**Background**

We sell handling components from a catalogue to small automation shops, laboratories and technical schools. They need a small three-jaw pneumatic parallel gripper for a light robot's wrist or a slide. It must centre round parts, held from outside or from inside. Users supply fingers, fittings, valve and switches.

**Goals**

- Travel: 5 mm at each jaw, at about 50 mm/s.
- Total grip at 5 bar, on fingers 20 mm long: 42 N closing and 48 N opening.
- Payload: 0.2 kg, held by friction.
- Duty: 120 cycles a minute.
- Centring repeats within 0.02 mm.
- Switches can report both ends of the travel.

**Constraints**

- Volume: 1,500 a year.
- Mass: at most 100 g without fingers and fittings.
- Height: at most 36 mm from the mounting face to the finger seats.
- Diameter: within a 45 mm circle closed and a 55 mm circle open, without fittings.
- Air: 2 to 6 bar, filtered, not oiled. Surroundings: -10 to 60 °C, indoors.
- Wrist flange: a 17 mm spigot, 1.2 mm high. On a 25 mm circle it has three clearance holes for M3 screws from behind, in line with the jaws, and midway between them three M2.5 threads for screws from the front. Two 2 mm pins, 1.5 mm high, stand opposite each other on that circle, one of them 22° clockwise from an M2.5 thread, seen from the jaw side.
- Fingers: each is held by two M2 screws 6 mm apart in the direction of travel, with a cross key 1.5 mm wide and 0.8 mm high midway between them.
- Fittings: M3 push-in type for 4 mm tube, 8 mm across flats.
- Switches: round magnetic cylinder switches of 3 mm diameter, which trip at about 3 mT.

---

**What the grip has to do**

Closing needs 42 N over three jaws, so 14 N each; opening needs 16 N each. At 6 bar these grow to 17 and 19 N. With a friction of 0.2 at the part, 42 N holds 8.4 N, against the 2 N weight of 0.2 kg. At 5 bar that leaves 32 m/s² for the robot's acceleration, at 2 bar only 7.

The harder load is the finger's leverage. The force acts 20 mm above the finger seat and tips the jaw in its guide, so guide length matters more than the jaw's strength. A part that sits off centre can also put the whole thrust on one jaw for a moment.

**One cylinder behind a 17 mm spigot**

Gripping from both sides calls for a double-acting cylinder. Three small cylinders would need something to keep the jaws in step; one piston on the axis does that by itself.

The flange's spigot sets the largest bore that can be closed from the rear. A 16 mm bore fits behind a 17 mm recess. At 5 bar it gives π/4 × 16² × 0.5 = 100 N forward. The 6 mm rod takes its share on the way back and leaves 86 N. A 12 mm bore would leave 43 N, or 17 N a jaw before any friction, and the guides take far more than the 3 N to spare.

**A wedge at 40 degrees**

Bell cranks could turn the piston's travel into jaw travel, but each needs a pivot pin and two fits in the drive line, and centring suffers from every one. A wedge has one sliding fit a jaw. The piston therefore carries a cam with three sloping arms. Each arm ends in a T-hook that runs in a T-groove in the jaw, so it pushes and pulls.

At 40° to the axis, 6.25 mm of piston travel gives 6.25 × tan 40° = 5.24 mm at the jaw. About 0.2 mm goes in play. Without friction each jaw would close with 86 / (3 × 0.839) = 34 N. With greased faces at a friction of 0.1 and the finger's leverage, I estimate 14 N closing and 16 N opening, still to be tested.

A 30° wedge gives more force but needs 9.1 mm of piston travel. That adds 2.8 mm to both cylinder and cam chamber, and the height becomes 38 mm against the limit of 36. At 45° the force falls by a sixth, which the estimate can't spare.

The hook has least hold with the jaws closed: 1.85 mm of height, or 2.4 mm along the slope. If one jaw takes the whole closing thrust at 6 bar, the hook sees 104 / sin 40° = 162 N. On two lips 0.5 mm wide that is 67 MPa, with about 50 MPa of bending in the hook; the core of case-hardened 16MnCr5 yields at about 600 MPa.

**Lobes to hold the open jaws**

Each jaw runs on two rails, 8.62 mm wide over all and 3.42 mm high, in a slot in the body. With the jaws open, a plain 30 mm round body would hold the full-width rails over only 2.8 mm. Lobes out to a 39 mm circle hold them over 7.4 mm. The 19 N finger load acts 26 mm above the rails' middle, a moment of 494 N mm. Over 4.2 mm of bearing width the edge pressure from it is 6 × 494 / (4.2 × 7.4²) = 13 MPa, against about 90 MPa without lobes.

A full 39 mm round would guide as well, but adds about 13 cm³ of aluminium, some 35 g, and uses up the mass limit. So the lobes occupy only the front 11.5 mm.

**The body from an extruded section**

The body holds about 14 cm³ of metal: 38 g in aluminium, 110 g in steel. Aluminium 6061-T6 it is, hard anodised so that the cylinder and jaw slots resist wear.

Lobes and switch channels have one section all along, so they come from an extrusion. At 1,500 a year that is only about 50 m of bar, but it saves milling four undercut channels in each body. The rear is turned down to 30 mm, the slots and ports are milled, and the cylinder is fine-bored last.

The channels are 3.2 mm wide inside with a 2.6 mm neck, which keeps a 3 mm switch. They sit 21° from two of the mounting holes. This leaves a wall of only 0.38 mm beside the 5 mm screw seats; at 20° it would be 0.18 mm.

**Folding the piston over its seal**

The rod seal needs a boss on the wall between cylinder and cam chamber. The piston is hollowed to pass over this boss by 3.35 mm when open. Placed end to end they would bring the height to 35.8 mm, with nothing left to speak of.

The piston is turned aluminium. Its 15.7 mm rim stays clear of the bore and only the seal touches. The cam's rod in the wall and its 8.7 mm hub in the 8.8 mm chamber do the guiding. With one jaw loaded at 6 bar they take a side force of 120 / 0.839 = 143 N, and near closed its leverage puts more than that on the rod; I estimate 16 MPa at the rod's short land, to be tested.

The cam's back stops on the wall when closed, and the piston stops on the boss when open. There is no cushion.

**Air in, signals out**

Both M3 ports lie in the flank without channels, 20° each side of its mounting hole. Each has a 9.5 mm spot face for the fitting. The rear port opens the jaws and the front port closes them. At 60 mm/s the piston draws 201 × 60 = 12 cm³/s, about 15 m/s through the 1 mm drilling, so the drilling is no limit.

A slit ring of neodymium-filled rubber on the piston should give about 5 mT at a switch. The gripper has no wiring of its own; switch leads run along the channels to the rear.

**Bought pieces**

These are the M2 plate screws, a 17 mm circlip, two O-rings, the piston seal, the rod seal and the magnet. All seals are nitrile, which suits the temperature range and the grease.

**Putting it together**

1. Push the rod seal into its half-open groove from the cylinder side.
2. Slide the greased jaws in from outside and leave them 8.1 mm short of closed.
3. Push the cam in from the front. Its hooks catch the grooves and draw the jaws shut.
4. Screw on the end plate.
5. Fit the piston with seal and magnet from the rear, then its bolt with O-ring at 0.6 N m and thread locker.
6. Fit the cap and the circlip.

The piston, its seal and both O-rings come out from the rear without touching the jaws; the rod seal needs the cam out too. The rear must be off the flange for this.

**Check against the brief**

- Travel 5 mm: to be tested. 5.24 less about 0.2 of play leaves only 0.04 mm for machining tolerances. These must be summed, and the stroke lengthened if they take more.
- Grip 42 and 48 N: to be tested. The estimate equals the target and depends on good grease. If it falls short, a 35° wedge gives a fifth more force at 34.9 mm height.
- Payload 0.2 kg: to be tested with the grip; 8.4 N of hold against 2 N if the grip is reached.
- Jaw speed 50 mm/s and 120 cycles a minute: to be tested. Two strokes take 0.21 s of each 0.5 s cycle, but the stops are hard. Nothing in the gripper limits the speed, so the instructions must call for throttles.
- Repeatability 0.02 mm: to be tested. The cam's hub has 0.065 mm of play; unless it settles alike each time, its fit must be tightened.
- Switching at both ends: to be tested; 5 mT estimated against 3.
- Mass: met, about 70 g of 100.
- Height: met, 32.4 mm of 36.
- Diameter: met, 39 mm of 45 closed and 47.7 mm of 55 open over the rail corners.
- 2 to 6 bar: to be tested, for leaks at 6 and for starting at 2. Grease replaces oil in the air; its life is to be tested too.
- -10 to 60 °C: to be tested at the cold end.
- Flange: met. The recess is 1.5 mm deep for a 1.2 mm spigot and the pin seats 2 mm for 1.5 mm pins, and one pin has a slot.
- Fingers, fittings and 3 mm switches: met by size, with M2 threads 6 mm apart, a key groove 1.5 mm wide and 1 mm deep, 9.5 mm spot faces and 3.2 mm channels.
- 1,500 a year: to be tested. The processes suit it, but capacity isn't confirmed.

The grip is lost if the air fails, because no spring backs it, and the falling part can hurt someone. The instructions, still to be written, must therefore call for a pilot-operated check valve with a hand vent in each tube, close to the gripper. Users supply these two with their own valve, so they aren't part of the model. How long the grip then lasts at 2 bar is still to be tested, and the instructions must state that time before release.

Two weak spots stay open. The jaw slots have no wipers, so grit can enter; the instructions must rule out gritty places. The wall beside the screw seats is thin, though it carries no screw load; trial milling must show that it survives, or the seats must be narrowed.

design.py (build123d, millimetres) builds the pieces and their assembly, and ends with product, the parts list, where each made piece names the folder of its shop programs. Its other words: bodies: what moves as one, the first standing still; joins: how the copies of a body hold; joints: a tree, each at 0 in the pose drawn; flexible: thin and springy; stops: copies that meet at the end of a range; couples: gears, screws, belts and cables; order: each copy with the way it comes from, and how far; show: about six seconds of the product at work; stands: false if it is held, hung or bolted down; mounted: what a wall, door or bench holds; part_of: the larger machine; yearly: how many are made in a year; spec: the ratings, loads, sizes and flows of such a product; aside: pushed off its place meanwhile; drives: what moves each axis; tools: tool points with their payload.

FILE: design.py
"""Long-stroke three-jaw air gripper, 16 mm bore. One piston drives three jaws through a wedge cam."""
import math

from build123d import *


# Heights named _Z run along the body's axis from the rear face. Angles are seen from the jaw face.
JAWS = 3
JAW_ANGLES = [90 + 360 / JAWS * k for k in range(JAWS)]
HOLE_ANGLES = [a - 180 / JAWS for a in JAW_ANGLES]  # midway between the jaws
AXIS_HEIGHT = 15.5
THREAD_PITCH = {2: 0.4, 3: 0.5}
DRILL_POINT = 140
THREAD_MOUTH = 0.15  # chamfer on tapped holes
LEAD_IN = 0.3
SEAL_LEAD_ANGLE = 30  # lead-ins that a seal passes
SEAL_SLOPE = math.tan(math.radians(SEAL_LEAD_ANGLE))
SEAL_LEAD_L = 0.4
SEAL_LEAD = SEAL_LEAD_L * SEAL_SLOPE
EDGE = 0.2
COAT_ROOM = 0.04  # H9 holes are cut this much larger; anodising closes them by 0.025

# Body, outside
BODY_D = 30
BODY_H = 31
FRONT_D = 30.3  # the lobed end stays as extruded
LOBE_D = 39
LOBE_W = 14.2
LOBE_H = 11.5
LOBE_Z = BODY_H - LOBE_H
LOBE_BLEND_R = 4
LOBE_CORNER_R = 0.5
LOBE_BEVEL = 2
LOBE_BEVEL_ANGLE = 35
LOBE_BEVEL_H = LOBE_BEVEL * math.tan(math.radians(LOBE_BEVEL_ANGLE))

# Switch channels, each side of two of the through holes. A 3 mm round cylinder switch slides in from either end, and the lips keep it.
CHANNEL_OFFSET = 21
CHANNEL_ANGLES = [a + side * CHANNEL_OFFSET for a in HOLE_ANGLES[:2] for side in (-1, 1)]
SWITCH_D = 3
CHANNEL_W = SWITCH_D + 0.2
CHANNEL_NECK_W = 2.6
CHANNEL_FLOOR_R = 11
CHANNEL_STEP_R = 13.5
CHANNEL_FLARE_R = 14.4
CHANNEL_FLARE = 1.2
CHANNEL_CORNER_R = 0.15

# Mounting
MOUNT_PCD = 25
MOUNT_HOLE_D = 2.9  # clearance for M2.5, ISO 273 medium
MOUNT_SEAT_W = 5
MOUNT_SEAT_DEPTH = 5.5  # an M2.5 x 30 cap screw reaches 4.5 into the wrist's flange
REAR_THREAD = 3  # three M3 in the rear face
REAR_THREAD_DEPTH = 4.5
REAR_DRILL_DEPTH = 5.5
PIN_D = 2 + COAT_ROOM  # 2 H9 hole and slot for ISO 2338 pins
PIN_DEPTH = 2
PIN_SLOT_L = 3 + COAT_ROOM
PIN_OFFSET = 22
PIN_ANGLE = HOLE_ANGLES[2] - PIN_OFFSET

# Cylinder
BORE_D = 16
STROKE = 6.25  # 5 at each jaw, after 0.2 is lost in the play of hook and guide
BORE_PLAY = 0.1  # before anodising, which takes 0.025 on each aluminium piece
RECESS_D = 17 + COAT_ROOM  # 17 H9 centring recess, and the cap's seat
RECESS_DEPTH = 1.5
CAP_SEAT_Z = 4.95  # a 45 degree cone, on which the cap's chamfer stops
PORT_BAND_D = 16.7  # wider than the fitted piston seal, which so passes the rear port's drilling untouched
PORT_BAND_FROM = CAP_SEAT_Z + (RECESS_D - PORT_BAND_D) / 2
PORT_BAND_TO = 5.9
BORE_Z = PORT_BAND_TO + (PORT_BAND_D - BORE_D) / 2 / SEAL_SLOPE  # the end of the piston seal's lead-in
BOSS_D = 9.8
BOSS_Z = 14.2
TRENCH_D = 15.8  # the ring round the boss, into which the piston's skirt runs
TRENCH_Z = 17.7
WALL_Z = 18.9  # the cam's side of the dividing wall
ROD_HOLE_D = 6
ROD_PLAY = 0.06  # 0.025 after anodising and plating
ROD_GROOVE_D = 8.2
ROD_GROOVE_W = 1.6
ROD_GROOVE_Z = BOSS_Z + 0.5
ROD_GROOVE_MOUTH_D = 7.6  # the groove is half open: the seal is pushed straight in and snaps behind this rim
CHAMBER_D = 8.8  # its three lands between the slots guide the cam's hub
CHAMBER_ARM_R = 9  # centre of the arm's round end

# Air ports M3 x 0.5, in the flank without channels
PORT_OFFSET = 20
REAR_PORT_Z = 5.3
FRONT_PORT_Z = 15
PORTS = {"rear": (HOLE_ANGLES[2] + PORT_OFFSET, REAR_PORT_Z), "front": (HOLE_ANGLES[2] - PORT_OFFSET, FRONT_PORT_Z)}
PORT_THREAD = 3
PORT_THREAD_DEPTH = 3.5
PORT_DRILL_DEPTH = 4.4
PORT_SPOT_D = 9.5  # clears an M3 push-in fitting for 4 mm tube, 8 across flats
PORT_SPOT_R = 14.5
PORT_DRILLING_D = 1

# Jaw guides
WEB_SLOT_W = 4.4
RAIL_SLOT_W = 8.7
RAIL_SLOT_H = 3.5
RAIL_SLOT_DEPTH = 6.3
RAIL_SLOT_Z = BODY_H - RAIL_SLOT_DEPTH
RAIL_SLOT_END_R = 6.2  # centre of the slot's round inner end
WEB_SLOT_DEPTH = 9.5
WEB_SLOT_Z = BODY_H - WEB_SLOT_DEPTH
GUIDE_PLAY = 0.08  # 0.045 after anodising and phosphating

# End plate and its screws
PLATE_D = 17.5
PLATE_T = 1
PLATE_Z = BODY_H - PLATE_T
PLATE_RECESS_D = 17.9
PLATE_NOTCH_R = 7.5
PLATE_NOTCH_W = 4.5
PLATE_CORNER_R = 0.2
PLATE_PCD = 13
PLATE_HOLE_D = 2.2
PLATE_SINK_D = 3.2
SCREW_D = 2  # small-head countersunk screw, JCIS 10-70 No. 0
SCREW_L = 4
SCREW_HEAD_D = 3
SCREW_RIM = 0.1
SCREW_CROSS_L = 1.8
SCREW_CROSS_W = 0.4
SCREW_CROSS_DEPTH = 0.9
SCREW_THREAD_DEPTH = 3.8
SCREW_DRILL_DEPTH = 4.6

# Jaw: its origin is the middle of the pad's top, x points outward
PAD_L = 10
PAD_W = 4
PAD_R = 13.2  # closed
PAD_H = 1.4
PAD_Z = BODY_H + PAD_H
PAD_EDGE = 0.1
PAD_SHOULDER = 1.2  # below this the neck is as wide as the web
PAD_THREAD = 2
PAD_HOLE_PITCH = 6
PAD_THREAD_DEPTH = 4
PAD_DRILL_DEPTH = 4.8
KEY_GROOVE_W = 1.5  # locates the finger
KEY_GROOVE_DEPTH = 1
JAW_CLEAR = 0.15  # to the plate and to the slot's floor; only the rails guide
WEB_PLAY = 0.2
RAIL_W = RAIL_SLOT_W - GUIDE_PLAY
RAIL_H = RAIL_SLOT_H - GUIDE_PLAY
RAIL_BOTTOM = RAIL_SLOT_Z + GUIDE_PLAY / 2 - PAD_Z
RAIL_TOP = RAIL_BOTTOM + RAIL_H
WEB_W = WEB_SLOT_W - WEB_PLAY
JAW_BOTTOM = WEB_SLOT_Z + JAW_CLEAR - PAD_Z
JAW_STEP = PLATE_Z - JAW_CLEAR - PAD_Z  # the part that runs under the plate
JAW_L = 16.7  # the nose reaches under the hook as the cam is lowered in
JAW_NOSE = PAD_L / 2 - JAW_L
RAIL_NOSE = RAIL_SLOT_END_R + JAW_CLEAR - PAD_R  # the rails taper from here to the nose

# Wedge: a T-hook on each cam arm in a T-groove of the jaw
WEDGE_ANGLE = 40
WEDGE_RATIO = math.tan(math.radians(WEDGE_ANGLE))
JAW_STROKE = STROKE * WEDGE_RATIO
GROOVE_R = 2.5  # where the groove's floor comes out under the plate, jaws closed
GROOVE_W = 2.8
GROOVE_T = 1.3
GROOVE_NECK_W = 1.6
LIP_T = 1.3
HOOK_PLAY = 0.1  # across the wedge faces, which aren't ground after hardening
HOOK_SIDE_PLAY = 0.2

# Cam: its origin is the middle of its back
CAM_D = 20.5  # the hooks end in a point, which drops into the grooves' mouths
CAM_CLEAR = 0.25  # to the plate, jaws open
CAM_H = PLATE_Z - CAM_CLEAR - STROKE - WALL_Z
HUB_PLAY = 0.1  # 0.065 after anodising and plating; hub and rod take the side load of a jaw that meets the work first
CAM_HUB_D = CHAMBER_D - HUB_PLAY
CAM_BLEND_R = 2.1
ARM_W = GROOVE_W - HOOK_SIDE_PLAY
ARM_NECK_W = GROOVE_NECK_W - HOOK_SIDE_PLAY
ARM_GROOVE_W = 1.6
HOOK_T = GROOVE_T - HOOK_PLAY
HOOK_R = GROOVE_R + (PAD_Z + JAW_STEP - WALL_Z) * WEDGE_RATIO  # the groove's floor at the level of the cam's back
ROD_D = ROD_HOLE_D - ROD_PLAY
ROD_RELIEF_D = 5.5
ROD_RELIEF_W = 0.7
ROD_THREAD_DEPTH = 6
ROD_DRILL_DEPTH = 7

# Piston: its origin is the middle of the rim's rear face
PISTON_Z = 5.8
PISTON_PLAY = 0.3  # only its seal touches the bore
PISTON_D = BORE_D - PISTON_PLAY
PISTON_LAND = 0.7
PISTON_GROOVE_D = 12.4
PISTON_GROOVE_W = 1.5
PISTON_SKIRT_D = 15.5  # between seal and magnet
PISTON_SKIRT_L = 0.6
PISTON_LIP_D = 14  # keeps the magnet
PISTON_LIP_L = 0.5
PISTON_HUB_D = 8
PISTON_HUB_H = 1.6
PISTON_POCKET_D = 10.2
PISTON_POCKET_FLOOR = BOSS_Z - STROKE - PISTON_Z  # lands on the boss when the jaws are open
ROD_SEAT_DEPTH = 0.5
PISTON_ROD_SEAT = PISTON_POCKET_FLOOR - ROD_SEAT_DEPTH
PISTON_HOLE_D = 3.2
PISTON_BOLT_BORE_D = 5.5
PISTON_BOLT_SEAT = 0.6
SEAL_GROOVE_AT = PISTON_LAND
MAGNET_GROOVE_AT = SEAL_GROOVE_AT + PISTON_GROOVE_W + PISTON_SKIRT_L
MAGNET_GROOVE_W = 2.2
PISTON_L = MAGNET_GROOVE_AT + MAGNET_GROOVE_W + PISTON_LIP_L
ROD_L = WALL_Z - PISTON_Z - PISTON_ROD_SEAT

# Magnet: with the steel rod inside it, 5 mT on the axis of a switch, which trips at about 3
MAGNET_D = 15.4
MAGNET_BORE = 11.8
MAGNET_T = MAGNET_GROOVE_W - 0.1
MAGNET_SLIT = 0.3  # it is sprung open over the piston's lip, not stretched

# Piston bolt: its origin is under the head
BOLT_THREAD = 3
BOLT_L = 6
BOLT_HEAD_D = PISTON_BOLT_BORE_D - BORE_PLAY
BOLT_HEAD_H = 2.4
BOLT_SEAT_CHAMFER = 0.2  # under the head: clears the corner radius of the piston's bore, so that the head seats flat
BOLT_GROOVE_D = 4.2
BOLT_GROOVE_W = 1.1
BOLT_GROOVE_AT = 0.5
BOLT_RELIEF_D = 2.3
BOLT_RELIEF_W = 1.2
BOLT_KEY = 2.5  # ISO 2936 hexagon key
BOLT_KEY_DEPTH = 1.4

# Cap: its origin is the middle of its outer face
CAP_D = RECESS_D - BORE_PLAY
CAP_T = 2.6  # leaves 0.2 of end play, so that the circlip seats
CAP_GROOVE_D = 15.4
CAP_GROOVE_W = 1.3
CAP_POCKET_D = 9
CAP_POCKET_DEPTH = 1.5

# Circlip DIN 472 17 x 1 and its groove
CIRCLIP_T = 1
CIRCLIP_GROOVE_D = 17.8
CIRCLIP_GROOVE_W = 1.1
CIRCLIP_B = 2.1
CIRCLIP_LUG = 3.9
CIRCLIP_HOLE = 1.7
CIRCLIP_GAP = 4.4
CAP_Z = RECESS_DEPTH + CIRCLIP_T  # the air holds the cap against the circlip

# Seals, at their free sizes. The O-rings are stock; a seal maker moulds the other two and the magnet to these sizes
CAP_RING = (15, 1)  # bore, cord
BOLT_RING = (4, 0.8)
PISTON_SEAL_BORE = 12.2
PISTON_SEAL_D = 16.4
PISTON_SEAL_W = 1.2
ROD_SEAL_W = 1.4
ROD_SEAL_LIP = 0.2  # each lip stands this far beyond the rod and the groove
ROD_SEAL_LIP_T = 0.4
ROD_SEAL_HEEL = 0.7

BELOW = (Align.CENTER, Align.CENTER, Align.MAX)
ABOVE = (Align.CENTER, Align.CENTER, Align.MIN)


def polar(radius, angle, z=0):
    return (radius * math.cos(math.radians(angle)), radius * math.sin(math.radians(angle)), z)


def half_section(*points):
    """A face through (radius, height) points, to be revolved about z."""
    return Plane.XZ * Face(Wire.make_polygon(points))


def tapped_hole(size, thread_depth, drill_depth):
    """What drill and tap take out of a blind hole that goes down from z = 0."""
    major, core = size / 2, (size - THREAD_PITCH[size]) / 2
    point = core / math.tan(math.radians(DRILL_POINT / 2))
    with BuildPart(mode=Mode.PRIVATE) as hole:
        revolve(half_section((0, 0), (major + THREAD_MOUTH, 0), (major, -THREAD_MOUTH), (major, -thread_depth), (core, -thread_depth),
                             (core, -drill_depth), (0, -drill_depth - point)), Axis.Z)
    return hole.part


def wedge_plane(x, z):
    """Square to the wedge, through (x, 0, z): its x runs across the jaw, its y into the jaw, its z along the hook to the rear."""
    slope = math.radians(WEDGE_ANGLE)
    return Plane(origin=(x, 0, z), x_dir=(0, 1, 0), z_dir=(math.sin(slope), 0, -math.cos(slope)))


def body_section():
    """The extruded section: a round with three lobes and four switch channels."""
    with BuildSketch(mode=Mode.PRIVATE) as channel:
        half = [(CHANNEL_FLOOR_R, CHANNEL_W / 2), (CHANNEL_STEP_R, CHANNEL_W / 2), (CHANNEL_STEP_R, CHANNEL_NECK_W / 2),
                (CHANNEL_FLARE_R, CHANNEL_NECK_W / 2), (CHANNEL_FLARE_R + CHANNEL_FLARE, CHANNEL_NECK_W / 2 + CHANNEL_FLARE)]
        Polygon(*[(x, -y) for x, y in half], *half[::-1], align=None)
        fillet(channel.vertices().group_by(Axis.X)[0], CHANNEL_CORNER_R)
    with BuildSketch(mode=Mode.PRIVATE) as lobe:
        Rectangle(LOBE_D, LOBE_W, align=(Align.MIN, Align.CENTER))
        Circle(LOBE_D / 2, mode=Mode.INTERSECT)
        fillet(lobe.vertices().group_by(Axis.X)[1], LOBE_CORNER_R)
    with BuildSketch(mode=Mode.PRIVATE) as section:
        with Locations(*[Rot(0, 0, a) for a in JAW_ANGLES]):
            add(lobe.sketch)
        with Locations(Rot(0, 0, JAW_ANGLES[0])):
            Circle(FRONT_D / 2)
        fillet(section.vertices().sort_by_distance((0, 0, 0))[:2 * JAWS], LOBE_BLEND_R)
        with Locations(*[Rot(0, 0, a) for a in CHANNEL_ANGLES]):
            add(channel.sketch, mode=Mode.SUBTRACT)
    return section.sketch


def make_body():
    rear, lobe, beyond = BODY_D / 2, LOBE_D / 2, LOBE_D / 2 + LOBE_BEVEL
    recess, band, bore = RECESS_D / 2, PORT_BAND_D / 2, BORE_D / 2
    mouth, rod, chamber, seat = ROD_GROOVE_MOUTH_D / 2, ROD_HOLE_D / 2, CHAMBER_D / 2, PLATE_RECESS_D / 2
    circlip_end = RECESS_DEPTH + CIRCLIP_GROOVE_W
    section = body_section()
    rear_hole = tapped_hole(REAR_THREAD, REAR_THREAD_DEPTH, REAR_DRILL_DEPTH)
    screw_hole = tapped_hole(SCREW_D, SCREW_THREAD_DEPTH, SCREW_DRILL_DEPTH)
    port_hole = tapped_hole(PORT_THREAD, PORT_THREAD_DEPTH, PORT_DRILL_DEPTH)
    with BuildPart() as body:
        extrude(section, amount=BODY_H)
        # round rear, bevelled lobe tips
        revolve(half_section((rear - EDGE, 0), (beyond, 0), (beyond, LOBE_Z), (rear, LOBE_Z), (rear, EDGE)), Axis.Z, mode=Mode.SUBTRACT)
        revolve(half_section((lobe - LOBE_BEVEL, BODY_H), (beyond, BODY_H - 2 * LOBE_BEVEL_H), (beyond, BODY_H)), Axis.Z, mode=Mode.SUBTRACT)
        # centring recess and cylinder; the seals meet a lead-in at the mouth, behind the circlip's groove and at the bore
        revolve(half_section((0, 0), (recess + SEAL_LEAD, 0), (recess, SEAL_LEAD_L), (recess, circlip_end), (recess + SEAL_LEAD, circlip_end),
                             (recess, circlip_end + SEAL_LEAD_L), (recess, CAP_SEAT_Z), (band, PORT_BAND_FROM), (band, PORT_BAND_TO),
                             (bore, BORE_Z), (bore, BOSS_Z), (0, BOSS_Z)), Axis.Z, mode=Mode.SUBTRACT)
        # the rod seal's way in, rod hole, cam chamber and the plate's seat
        revolve(half_section((0, BOSS_Z), (mouth + SEAL_LEAD, BOSS_Z), (mouth, BOSS_Z + SEAL_LEAD_L), (mouth, ROD_GROOVE_Z), (rod, ROD_GROOVE_Z),
                             (rod, WALL_Z - LEAD_IN), (rod + LEAD_IN, WALL_Z), (chamber, WALL_Z), (chamber, PLATE_Z - LEAD_IN),
                             (chamber + LEAD_IN, PLATE_Z), (seat, PLATE_Z), (seat, BODY_H), (0, BODY_H)), Axis.Z, mode=Mode.SUBTRACT)
        # ring round the boss
        with BuildSketch(Plane.XY.offset(BOSS_Z)):
            Circle(TRENCH_D / 2)
            Circle(BOSS_D / 2, mode=Mode.SUBTRACT)
        extrude(amount=TRENCH_Z - BOSS_Z, mode=Mode.SUBTRACT)
        # grooves for the circlip and the rod seal
        with Locations((0, 0, RECESS_DEPTH)):
            Cylinder(CIRCLIP_GROOVE_D / 2, CIRCLIP_GROOVE_W, align=ABOVE, mode=Mode.SUBTRACT)
        with Locations((0, 0, ROD_GROOVE_Z)):
            Cylinder(ROD_GROOVE_D / 2, ROD_GROOVE_W, align=ABOVE, mode=Mode.SUBTRACT)
        # room for the cam's arms
        with BuildSketch(Plane.XY.offset(WALL_Z)):
            with PolarLocations(CHAMBER_ARM_R / 2, JAWS, JAW_ANGLES[0]):
                SlotCenterToCenter(CHAMBER_ARM_R, WEB_SLOT_W)
        extrude(amount=BODY_H, mode=Mode.SUBTRACT)
        # jaw guides: web and rail slots
        with BuildSketch(Plane.XY.offset(WEB_SLOT_Z)):
            with PolarLocations(beyond / 2, JAWS, JAW_ANGLES[0]):
                Rectangle(beyond, WEB_SLOT_W)
        extrude(amount=BODY_H, mode=Mode.SUBTRACT)
        with BuildSketch(Plane.XY.offset(RAIL_SLOT_Z)):
            with PolarLocations((RAIL_SLOT_END_R + beyond) / 2, JAWS, JAW_ANGLES[0]):
                SlotCenterToCenter(beyond - RAIL_SLOT_END_R, RAIL_SLOT_W)
        extrude(amount=RAIL_SLOT_H, mode=Mode.SUBTRACT)
        # through holes, with seats that are open to the flank
        with BuildSketch(Plane.XY.offset(BODY_H)):
            with PolarLocations((MOUNT_PCD + MOUNT_SEAT_W) / 2, JAWS, HOLE_ANGLES[0]):
                SlotCenterToCenter(MOUNT_SEAT_W, MOUNT_SEAT_W)
        extrude(amount=-MOUNT_SEAT_DEPTH, mode=Mode.SUBTRACT)
        with PolarLocations(MOUNT_PCD / 2, JAWS, HOLE_ANGLES[0]):
            Cylinder(MOUNT_HOLE_D / 2, BODY_H, align=ABOVE, mode=Mode.SUBTRACT)
        # threads for the plate screws
        with Locations(*[polar(PLATE_PCD / 2, a, PLATE_Z) for a in HOLE_ANGLES]):
            add(screw_hole, mode=Mode.SUBTRACT)
        # rear face: threads, pin hole and slot
        with Locations(*[Pos(polar(MOUNT_PCD / 2, a)) * Rot(180, 0, 0) for a in JAW_ANGLES]):
            add(rear_hole, mode=Mode.SUBTRACT)
        with BuildSketch():
            with Locations(polar(MOUNT_PCD / 2, PIN_ANGLE)):
                Circle(PIN_D / 2)
            with Locations(polar(MOUNT_PCD / 2, PIN_ANGLE + 180)):
                SlotOverall(PIN_SLOT_L, PIN_D, rotation=PIN_ANGLE)
        extrude(amount=PIN_DEPTH, mode=Mode.SUBTRACT)
        # ports: spot face, thread and drilling
        with Locations(*[Plane(polar(PORT_SPOT_R, a, z), z_dir=polar(1, a)) for a, z in PORTS.values()]):
            Cylinder(PORT_SPOT_D / 2, PORT_SPOT_D, align=ABOVE, mode=Mode.SUBTRACT)
            add(port_hole, mode=Mode.SUBTRACT)
            Cylinder(PORT_DRILLING_D / 2, PORT_SPOT_R - bore + PORT_DRILLING_D, align=BELOW, mode=Mode.SUBTRACT)
    return body.part


def jaw_plan(extra=0):
    """Corners of the jaw seen from above; extra widens the rails."""
    half = [(JAW_NOSE, WEB_W / 2), (RAIL_NOSE, RAIL_W / 2 + extra), (PAD_L / 2, RAIL_W / 2 + extra)]
    return [(x, -y) for x, y in half] + half[::-1]


def make_jaw():
    reach = 2 * PAD_L
    wedge = wedge_plane(GROOVE_R - PAD_R, JAW_STEP)
    finger_hole = tapped_hole(PAD_THREAD, PAD_THREAD_DEPTH, PAD_DRILL_DEPTH)
    with BuildPart() as jaw:
        # the cross section: pad, web and rails
        with BuildSketch(Plane.YZ.offset(JAW_NOSE)):
            Rectangle(PAD_W, PAD_SHOULDER, align=(Align.CENTER, Align.MAX))
            with Locations((0, -PAD_SHOULDER)):
                Rectangle(WEB_W, -PAD_SHOULDER - JAW_BOTTOM, align=(Align.CENTER, Align.MAX))
            with Locations((0, RAIL_TOP)):
                Rectangle(RAIL_W, RAIL_H, align=(Align.CENTER, Align.MAX))
        extrude(amount=JAW_L)
        # tapered rail ends lead it into the slot
        with BuildSketch():
            Polygon(*jaw_plan(), align=None)
        extrude(amount=JAW_BOTTOM, mode=Mode.INTERSECT)
        # step under the end plate
        with Locations((-PAD_L / 2, 0, JAW_STEP)):
            Box(reach, RAIL_W, reach, align=(Align.MAX, Align.CENTER, Align.MIN), mode=Mode.SUBTRACT)
        chamfer(jaw.faces().sort_by(Axis.Z)[-1].edges(), PAD_EDGE)
        # finger seat: cross groove and two threads
        Box(KEY_GROOVE_W, RAIL_W, KEY_GROOVE_DEPTH, align=BELOW, mode=Mode.SUBTRACT)
        with GridLocations(PAD_HOLE_PITCH, 0, 2, 1):
            add(finger_hole, mode=Mode.SUBTRACT)
        # sloping end with the T-groove
        with BuildSketch(wedge):
            Rectangle(GROOVE_W, GROOVE_T, align=(Align.CENTER, Align.MAX))
            Rectangle(GROOVE_NECK_W, GROOVE_T + LIP_T, align=(Align.CENTER, Align.MAX))
            with Locations((0, -GROOVE_T - LIP_T)):
                Rectangle(reach, reach, align=(Align.CENTER, Align.MAX))
        extrude(amount=reach, both=True, mode=Mode.SUBTRACT)
    return jaw.part


def cam_outline():
    """The cam seen along its axis: a hub with three arms."""
    with BuildSketch(mode=Mode.PRIVATE) as star:
        Circle(CAM_HUB_D / 2)
        with PolarLocations(CAM_D / 3, JAWS):
            Rectangle(CAM_D / 2, ARM_W)
        fillet([v for v in star.vertices() if Vector(v).length < CAM_HUB_D], CAM_BLEND_R)
        Circle(CAM_D / 2, mode=Mode.INTERSECT)
    return star.sketch


def make_cam():
    rod, relief = ROD_D / 2, ROD_RELIEF_D / 2
    outline = cam_outline()
    bolt_hole = tapped_hole(BOLT_THREAD, ROD_THREAD_DEPTH, ROD_DRILL_DEPTH)
    with BuildPart() as cam:
        extrude(outline, amount=CAM_H)
        # leads the hub into the chamber and the hooks into their grooves
        chamfer(cam.edges().group_by(Axis.Z)[0], LEAD_IN)
        # each arm is sloped and grooved on both flanks, which leaves the T-hook
        for k in range(JAWS):
            with BuildSketch(Plane(Rot(0, 0, 360 / JAWS * k) * wedge_plane(HOOK_R, 0).location)):
                with Locations((0, -HOOK_PLAY / 2)):
                    Rectangle(CAM_HUB_D, CAM_H, align=(Align.CENTER, Align.MIN))
                with Locations(*[(side * (ARM_NECK_W + ARM_W) / 2, -HOOK_PLAY / 2 - HOOK_T) for side in (-1, 1)]):
                    Rectangle(ARM_W, ARM_GROOVE_W, align=(Align.CENTER, Align.MAX))
            extrude(amount=CAM_D / 2, both=True, mode=Mode.SUBTRACT)
        # rod, with a grinding relief and a lead-in for the seal
        revolve(half_section((0, 0), (0, -ROD_L), (rod - EDGE, -ROD_L), (rod, LEAD_IN - ROD_L), (rod, -ROD_RELIEF_W), (relief, -ROD_RELIEF_W), (relief, 0)), Axis.Z)
        with Locations(Pos(0, 0, -ROD_L) * Rot(180, 0, 0)):
            add(bolt_hole, mode=Mode.SUBTRACT)
    return cam.part


def make_piston():
    rim, skirt, lip, hub = PISTON_D / 2, PISTON_SKIRT_D / 2, PISTON_LIP_D / 2, PISTON_HUB_D / 2
    pocket, seat, hole, head = PISTON_POCKET_D / 2, ROD_HOLE_D / 2, PISTON_HOLE_D / 2, PISTON_BOLT_BORE_D / 2
    with BuildPart() as piston:
        revolve(half_section((0, -PISTON_HUB_H), (hub - EDGE, -PISTON_HUB_H), (hub, EDGE - PISTON_HUB_H), (hub, 0), (rim, 0), (rim, SEAL_GROOVE_AT),
                             (skirt, SEAL_GROOVE_AT), (skirt, MAGNET_GROOVE_AT), (lip, MAGNET_GROOVE_AT), (lip, PISTON_L - EDGE), (lip - EDGE, PISTON_L), (0, PISTON_L)), Axis.Z)
        # grooves for the seal and the magnet
        for at, floor, width in ((SEAL_GROOVE_AT, PISTON_GROOVE_D, PISTON_GROOVE_W), (MAGNET_GROOVE_AT, MAGNET_BORE, MAGNET_GROOVE_W)):
            with BuildSketch(Plane.XY.offset(at)):
                Circle(BORE_D / 2)
                Circle(floor / 2, mode=Mode.SUBTRACT)
            extrude(amount=width, mode=Mode.SUBTRACT)
        # bolt head's bore, bolt hole, rod seat, and the pocket that nests over the boss
        revolve(half_section((0, -PISTON_HUB_H), (head + EDGE, -PISTON_HUB_H), (head, LEAD_IN - PISTON_HUB_H), (head, PISTON_BOLT_SEAT), (hole, PISTON_BOLT_SEAT),
                             (hole, PISTON_ROD_SEAT), (seat, PISTON_ROD_SEAT), (seat, PISTON_POCKET_FLOOR), (pocket, PISTON_POCKET_FLOOR),
                             (pocket, PISTON_L - LEAD_IN), (pocket + LEAD_IN, PISTON_L), (0, PISTON_L)), Axis.Z, mode=Mode.SUBTRACT)
    return piston.part


def make_piston_bolt():
    head, shank, relief, groove = BOLT_HEAD_D / 2, BOLT_THREAD / 2, BOLT_RELIEF_D / 2, BOLT_GROOVE_D / 2
    tip = shank - relief
    with BuildPart() as bolt:
        revolve(half_section((0, -BOLT_L), (relief, -BOLT_L), (shank, tip - BOLT_L), (shank, -BOLT_RELIEF_W), (relief, -BOLT_RELIEF_W), (relief, 0),
                             (head - BOLT_SEAT_CHAMFER, 0), (head, BOLT_SEAT_CHAMFER),
                             (head, BOLT_GROOVE_AT), (groove, BOLT_GROOVE_AT), (groove, BOLT_GROOVE_AT + BOLT_GROOVE_W),
                             (head, BOLT_GROOVE_AT + BOLT_GROOVE_W), (head, BOLT_HEAD_H - EDGE), (head - EDGE, BOLT_HEAD_H), (0, BOLT_HEAD_H)), Axis.Z)
        with BuildSketch(Plane.XY.offset(BOLT_HEAD_H)):
            RegularPolygon(BOLT_KEY / 2, 6, major_radius=False)
        extrude(amount=-BOLT_KEY_DEPTH, mode=Mode.SUBTRACT)
    return bolt.part


def make_cap():
    with BuildPart() as cap:
        Cylinder(CAP_D / 2, CAP_T, align=ABOVE)
        chamfer(cap.edges().group_by(Axis.Z)[-1], LEAD_IN)
        with BuildSketch(Plane.XY.offset((CAP_T - CAP_GROOVE_W) / 2)):
            Circle(RECESS_D / 2)
            Circle(CAP_GROOVE_D / 2, mode=Mode.SUBTRACT)
        extrude(amount=CAP_GROOVE_W, mode=Mode.SUBTRACT)
        # clears the piston's hub and bolt
        with Locations((0, 0, CAP_T)):
            Cylinder(CAP_POCKET_D / 2, CAP_POCKET_DEPTH, align=BELOW, mode=Mode.SUBTRACT)
    return cap.part


def plate_outline():
    """A disc with a notch for each jaw's pad."""
    with BuildSketch(mode=Mode.PRIVATE) as disc:
        Circle(PLATE_D / 2)
        with PolarLocations(PLATE_NOTCH_R + PLATE_NOTCH_W / 2, JAWS, JAW_ANGLES[0]):
            RectangleRounded(PLATE_NOTCH_W, PLATE_NOTCH_W, PLATE_CORNER_R, mode=Mode.SUBTRACT)
    return disc.sketch


def make_end_plate():
    outline = plate_outline()
    with BuildPart() as plate:
        extrude(outline, amount=PLATE_T)
        with Locations(*[polar(PLATE_PCD / 2, a, PLATE_T) for a in HOLE_ANGLES]):
            CounterSinkHole(PLATE_HOLE_D / 2, PLATE_SINK_D / 2, counter_sink_angle=90)
    return plate.part


def make_plate_screw():
    """Its origin is the middle of the head's top."""
    head, shank = SCREW_HEAD_D / 2, SCREW_D / 2
    with BuildPart() as screw:
        revolve(half_section((0, 0), (0, -SCREW_L), (shank - EDGE, -SCREW_L), (shank, EDGE - SCREW_L), (shank, shank - head - SCREW_RIM), (head, -SCREW_RIM), (head, 0)), Axis.Z)
        with BuildSketch(Plane.XZ, Plane.YZ):
            Polygon((-SCREW_CROSS_L / 2, 0), (-SCREW_CROSS_W, -SCREW_CROSS_DEPTH), (SCREW_CROSS_W, -SCREW_CROSS_DEPTH), (SCREW_CROSS_L / 2, 0), align=None)
        extrude(amount=SCREW_CROSS_W / 2, both=True, mode=Mode.SUBTRACT)
        revolve(half_section((0, 0), (0, -SCREW_CROSS_DEPTH), (SCREW_CROSS_W / 2, -SCREW_CROSS_DEPTH), (SCREW_CROSS_L / 4, 0)), Axis.Z, mode=Mode.SUBTRACT)
    return screw.part


def make_circlip():
    outer = CIRCLIP_GROOVE_D / 2
    reach, across = outer - CIRCLIP_LUG + CIRCLIP_HOLE, CIRCLIP_GAP / 2 + CIRCLIP_HOLE
    turn = math.asin(across / reach)
    with BuildPart() as ring:
        with BuildSketch() as flat:
            Circle(outer + CIRCLIP_B)
            with Locations((0, -0.2 * CIRCLIP_B)):
                Circle(outer - 0.8 * CIRCLIP_B, mode=Mode.SUBTRACT)  # it thins toward its lugs
            with Locations(Rot(0, 0, math.degrees(turn))):
                with Locations((-CIRCLIP_GAP / 4, -outer)):
                    Rectangle(2 * CIRCLIP_HOLE + CIRCLIP_GAP / 2, 2 * CIRCLIP_LUG)
            mirror(about=Plane.YZ)
            Circle(outer, mode=Mode.INTERSECT)
            Rectangle(CIRCLIP_GAP, 2 * outer, align=(Align.CENTER, Align.MAX), mode=Mode.SUBTRACT)
            fillet(flat.vertices(), 0.2 * CIRCLIP_B)
            with Locations(*[(side * across, -reach * math.cos(turn)) for side in (-1, 1)]):
                Circle(CIRCLIP_HOLE / 2, mode=Mode.SUBTRACT)  # for the pliers
        extrude(amount=CIRCLIP_T)
    return ring.part


def make_magnet():
    with BuildPart() as magnet:
        with BuildSketch():
            Circle(MAGNET_D / 2)
            Circle(MAGNET_BORE / 2, mode=Mode.SUBTRACT)
            Rectangle(MAGNET_SLIT, MAGNET_D, align=(Align.CENTER, Align.MAX), mode=Mode.SUBTRACT)
        extrude(amount=MAGNET_T / 2, both=True)
    return magnet.part


def make_piston_seal():
    """Two lobes, one on the groove's floor and one on the bore."""
    with BuildPart() as seal:
        with BuildSketch(Plane.XZ):
            with Locations(((PISTON_SEAL_BORE + PISTON_SEAL_W) / 2, 0), ((PISTON_SEAL_D - PISTON_SEAL_W) / 2, 0)):
                Circle(PISTON_SEAL_W / 2)
        revolve(axis=Axis.Z)
    return seal.part


def make_rod_seal():
    """A U-cup: its heel stands on z = 0, its lips point to -z, toward the pressure."""
    inner, outer = ROD_HOLE_D / 2, ROD_GROOVE_D / 2
    with BuildPart() as seal:
        revolve(half_section((inner, 0), (inner - ROD_SEAL_LIP, -ROD_SEAL_W), (inner - ROD_SEAL_LIP + ROD_SEAL_LIP_T, -ROD_SEAL_W), ((inner + outer) / 2, -ROD_SEAL_HEEL),
                             (outer + ROD_SEAL_LIP - ROD_SEAL_LIP_T, -ROD_SEAL_W), (outer + ROD_SEAL_LIP, -ROD_SEAL_W), (outer, -EDGE), (outer - EDGE, 0)), Axis.Z)
    return seal.part


def make_cap_o_ring():
    with BuildPart() as ring:
        Torus(sum(CAP_RING) / 2, CAP_RING[1] / 2)
    return ring.part


def make_bolt_o_ring():
    with BuildPart() as ring:
        Torus(sum(BOLT_RING) / 2, BOLT_RING[1] / 2)
    return ring.part


POSE = Pos(0, BODY_H, AXIS_HEIGHT) * Rot(90, 0, 0)
BOLT_Z = PISTON_Z + PISTON_BOLT_SEAT


def on_axis(z):
    return POSE * Pos(0, 0, z)


def point(radius, angle, z):
    return list((POSE * Pos(polar(radius, angle, z))).position)


def outward(angle, length=1):
    x, z, _ = polar(length, angle)
    return [x, 0, z]


if __name__ == "__main__":
    jaw, screw = make_jaw(), make_plate_screw()
    assembly = Compound(children=[
        on_axis(0) * make_body(),  # Body-1
        on_axis(ROD_GROOVE_Z + ROD_GROOVE_W) * make_rod_seal(),  # Rod seal-1
        *[POSE * Rot(0, 0, a) * Pos(PAD_R, 0, PAD_Z) * jaw for a in JAW_ANGLES],  # Jaw
        on_axis(WALL_Z) * Rot(0, 0, JAW_ANGLES[0]) * make_cam(),  # Cam-1
        on_axis(PLATE_Z) * make_end_plate(),  # End plate-1
        *[POSE * Pos(polar(PLATE_PCD / 2, a, BODY_H)) * screw for a in HOLE_ANGLES],  # Plate screw
        on_axis(PISTON_Z) * make_piston(),  # Piston-1
        on_axis(PISTON_Z + SEAL_GROOVE_AT + PISTON_GROOVE_W / 2) * make_piston_seal(),  # Piston seal-1
        on_axis(PISTON_Z + MAGNET_GROOVE_AT + MAGNET_GROOVE_W / 2) * make_magnet(),  # Magnet-1
        on_axis(BOLT_Z) * Rot(180, 0, 0) * make_piston_bolt(),  # Piston bolt-1
        on_axis(BOLT_Z - BOLT_GROOVE_AT - BOLT_GROOVE_W / 2) * make_bolt_o_ring(),  # Bolt O-ring-1
        on_axis(CAP_Z) * make_cap(),  # Cap-1
        on_axis(CAP_Z + CAP_T / 2) * make_cap_o_ring(),  # Cap O-ring-1
        on_axis(RECESS_DEPTH) * make_circlip(),  # Circlip-1
    ])

FRONT, REAR = [0, -1, 0], [0, 1, 0]
JAW_NAMES = [(f"jaw {k + 1}", f"Jaw-{k + 1}", a) for k, a in enumerate(JAW_ANGLES)]
JAW_SET = 8.1  # drawn out this far, within 0.3, the jaws have their grooves' mouths under the hooks' points
RATED_BAR, MOST_BAR = 5, 6
RATED_THRUST, MOST_THRUST = (int(math.pi * BORE_D ** 2 / 4 * bar / 10) for bar in (RATED_BAR, MOST_BAR))  # newtons, opening
CLOSING_THRUST = int(math.pi * (BORE_D ** 2 - ROD_D ** 2) / 4 * RATED_BAR / 10)
GRIP_CLOSING, GRIP_OPENING = 14, 16  # newtons a jaw at the rated pressure
FINGER_L = 20
AIRWAY_D = 0.5  # fills a chamber in a tenth of a second

# Air is the only supply: 2 to 6 bar from the user's 5/2 valve. The rear port opens the jaws, the front port closes them.
# No spring keeps the grip if the air fails. There are no electrics; switches, fittings and fingers are the user's.
# Greased for life with lithium-soap grease, NLGI 2, that suits NBR; the air needs no oil. The rated grip counts on it (friction 0.1).
product = {
    "name": "Long-stroke three-jaw air gripper, 16 mm bore",
    "yearly": 1500,
    "pieces": {
        "Body": {"folder": "body", "material": "aluminium 6061-T6", "finish": "#dcddd8 anodised aluminium"},
        "Jaw": {"folder": "jaw", "material": "case-hardening steel 16MnCr5", "finish": "#8a8990 steel"},
        "Cam": {"folder": "cam", "material": "case-hardening steel 16MnCr5", "finish": "nickel steel",
                "threads": [{"male": False, "d": BOLT_THREAD, "pitch": THREAD_PITCH[BOLT_THREAD], "from": [0, 0, -ROD_L], "to": [0, 0, ROD_THREAD_DEPTH - ROD_L]}]},
        "Piston": {"folder": "piston", "material": "aluminium 6061-T6", "finish": "#dcddd8 anodised aluminium"},
        "Piston bolt": {"folder": "piston_bolt", "material": "stainless steel 420", "finish": "stainless steel",
                        "threads": [{"male": True, "d": BOLT_THREAD, "pitch": THREAD_PITCH[BOLT_THREAD], "from": [0, 0, -BOLT_RELIEF_W], "to": [0, 0, -BOLT_L]}]},
        "Cap": {"folder": "cap", "material": "aluminium 6061-T6", "finish": "#dcddd8 anodised aluminium"},
        "End plate": {"folder": "end_plate", "material": "stainless steel 304", "finish": "stainless steel"},
        "Plate screw": {"bought": "countersunk cross-recess screw M2 x 4, small head, JCIS 10-70", "material": "steel", "finish": "nickel steel", "grams": 0.1,
                        "threads": [{"male": True, "d": SCREW_D, "pitch": THREAD_PITCH[SCREW_D], "from": [0, 0, (SCREW_D - SCREW_HEAD_D) / 2 - SCREW_RIM], "to": [0, 0, -SCREW_L]}]},
        "Circlip": {"bought": "bore circlip DIN 472 17 x 1, groove 17.8 x 1.1", "material": "spring steel", "finish": "nickel steel", "grams": 0.7, "flexible": True},
        "Magnet": {"bought": f"slit rubber magnet ring {MAGNET_D} x {MAGNET_BORE} x {MAGNET_T:g}, neodymium in NBR, Br 0.45 T, magnetised along", "material": "rubber NBR",
                   "finish": "dark brown rubber", "grams": 0.8},
        "Piston seal": {"bought": "pneumatic piston seal for bore 16, two lobes, NBR 70", "material": "rubber NBR", "finish": "black rubber", "grams": 0.12},
        "Rod seal": {"bought": "pneumatic rod seal 6 x 8.2 x 1.4, U-cup, NBR 70", "material": "rubber NBR", "finish": "black rubber", "grams": 0.04},
        "Cap O-ring": {"bought": "ORING 15x1", "material": "rubber NBR"},
        "Bolt O-ring": {"bought": "ORING 4x0.8", "material": "rubber NBR"},
    },
    "bodies": {
        "body": ["Body-1"],
        "piston": ["Piston-1", "Piston seal-1", "Magnet-1", "Piston bolt-1", "Bolt O-ring-1", "Cam-1"],
        **{name: [copy] for name, copy, _ in JAW_NAMES},
    },
    "joints": [
        {"name": "piston", "type": "slide", "on": "body", "moves": "piston", "at": point(0, 0, BOSS_Z), "axis": FRONT, "range": [0, STROKE]},
        *[{"name": name, "type": "slide", "on": "body", "moves": name, "at": point(PAD_R, a, RAIL_SLOT_Z + RAIL_SLOT_H / 2), "axis": outward(a), "range": [0, JAW_STROKE]}
          for name, _, a in JAW_NAMES],
    ],
    # Squeezed with pliers, the circlip snaps into its groove and presses outward on the groove's floor
    "joins": [["Circlip-1", "Body-1", "snap"]],
    "stops": [{"joint": "piston", "at": 0, "between": ["Cam-1", "Body-1"]}, {"joint": "piston", "at": STROKE, "between": ["Piston-1", "Body-1"]}],
    "couples": [{"follows": name, "drive": "piston", "ratio": WEDGE_RATIO, "between": [copy, "Cam-1"]} for name, copy, _ in JAW_NAMES],
    # The thrust is that of opening; closing, the rod's area is lost and CLOSING_THRUST holds
    "drives": [{"joint": "piston", "by": ["Body-1", "Piston-1"], "rated": RATED_THRUST, "peak": MOST_THRUST, "speed": 60}],
    "tools": [{"on": "Jaw-1", "at": point(PAD_R, JAW_ANGLES[0], PAD_Z + FINGER_L), "payload_kg": 0.2}],
    "order": [
        {"put": ["Body-1"]},
        # Greased, heel first, on a mandrel; the bore, the rod hole and the chamber's lands get a film of grease too
        {"put": ["Rod seal-1"], "from": REAR, "travel": 20},
        # Rails and T-grooves greased, 0.05 g a jaw. Each jaw is pushed in only to JAW_SET, where its rails hold it
        *[{"put": [copy], "from": outward(a), "travel": 20} for _, copy, a in JAW_NAMES],
        # Rod, hub and hooks greased, 0.1 g. One straight push: rod and hub pilot the cam, the hooks land on the jaws' lips and draw the jaws in
        {"put": ["Cam-1"], "from": FRONT, "travel": 25, "aside": {copy: outward(a, JAW_SET) for _, copy, a in JAW_NAMES}},
        {"put": ["End plate-1"], "from": FRONT, "travel": 5},
        {"put": ["Plate screw-1", "Plate screw-2", "Plate screw-3"], "from": FRONT, "travel": 8},
        # The piston seal's groove is filled with grease, and both O-rings are greased
        {"group": "piston", "steps": [{"put": ["Piston-1"]}, {"put": ["Piston seal-1"], "from": REAR, "travel": 5}, {"put": ["Magnet-1"], "from": FRONT, "travel": 5}]},
        {"put": ["@piston"], "from": REAR, "travel": 15},
        {"group": "bolt", "steps": [{"put": ["Piston bolt-1"]}, {"put": ["Bolt O-ring-1"], "from": FRONT, "travel": 10}]},
        {"put": ["@bolt"], "from": REAR, "travel": 15},
        {"group": "cap", "steps": [{"put": ["Cap-1"]}, {"put": ["Cap O-ring-1"], "from": FRONT, "travel": 4}]},
        {"put": ["@cap"], "from": REAR, "travel": 8},
        {"put": ["Circlip-1"], "from": REAR, "travel": 5},
    ],
    "show": [{"move": {"piston": STROKE}, "seconds": 1.5}, {"move": {"piston": 0}, "seconds": 1.5}, {"move": {"piston": STROKE}, "seconds": 1}, {"move": {"piston": 0}, "seconds": 1},
             {"move": {"piston": STROKE}, "seconds": 0.5}, {"move": {"piston": 0}, "seconds": 0.5}],
    "stands": False,
    "mounted": ["Body-1"],
    "part_of": "robot arm",
    "spec": {
        "grams": 80,
        "mates": [["Body-1", f"PCD {MOUNT_PCD}"], ["Body-1", f"M{PORT_THREAD}"], ["Jaw-1", f"M{PAD_THREAD}"]],
        "work": [{"drive": "piston", "by": "fluid", "out": "jaw 1", "travel": 5, "newtons": JAWS * grip, "rated": thrust}
                 for grip, thrust in ((GRIP_OPENING, RATED_THRUST), (GRIP_CLOSING, CLOSING_THRUST))],
        "loads": [{"in": "Body-1", "bar": MOST_BAR},
                  *[{"on": copy, "newtons": grip * MOST_BAR / RATED_BAR, "way": outward(a, way), "at": point(PAD_R, a, PAD_Z + FINGER_L)}
                    for _, copy, a in JAW_NAMES for grip, way in ((GRIP_CLOSING, 1), (GRIP_OPENING, -1))]],
        "flows": [{"of": "air", "bar": MOST_BAR, "in": point(PORT_SPOT_R - 1, a, z), "out": point(PISTON_GROOVE_D / 2, a, room), "bore": AIRWAY_D}
                  for (a, z), room in zip(PORTS.values(), (REAR_PORT_Z, BOSS_Z - 1))],
    },
}
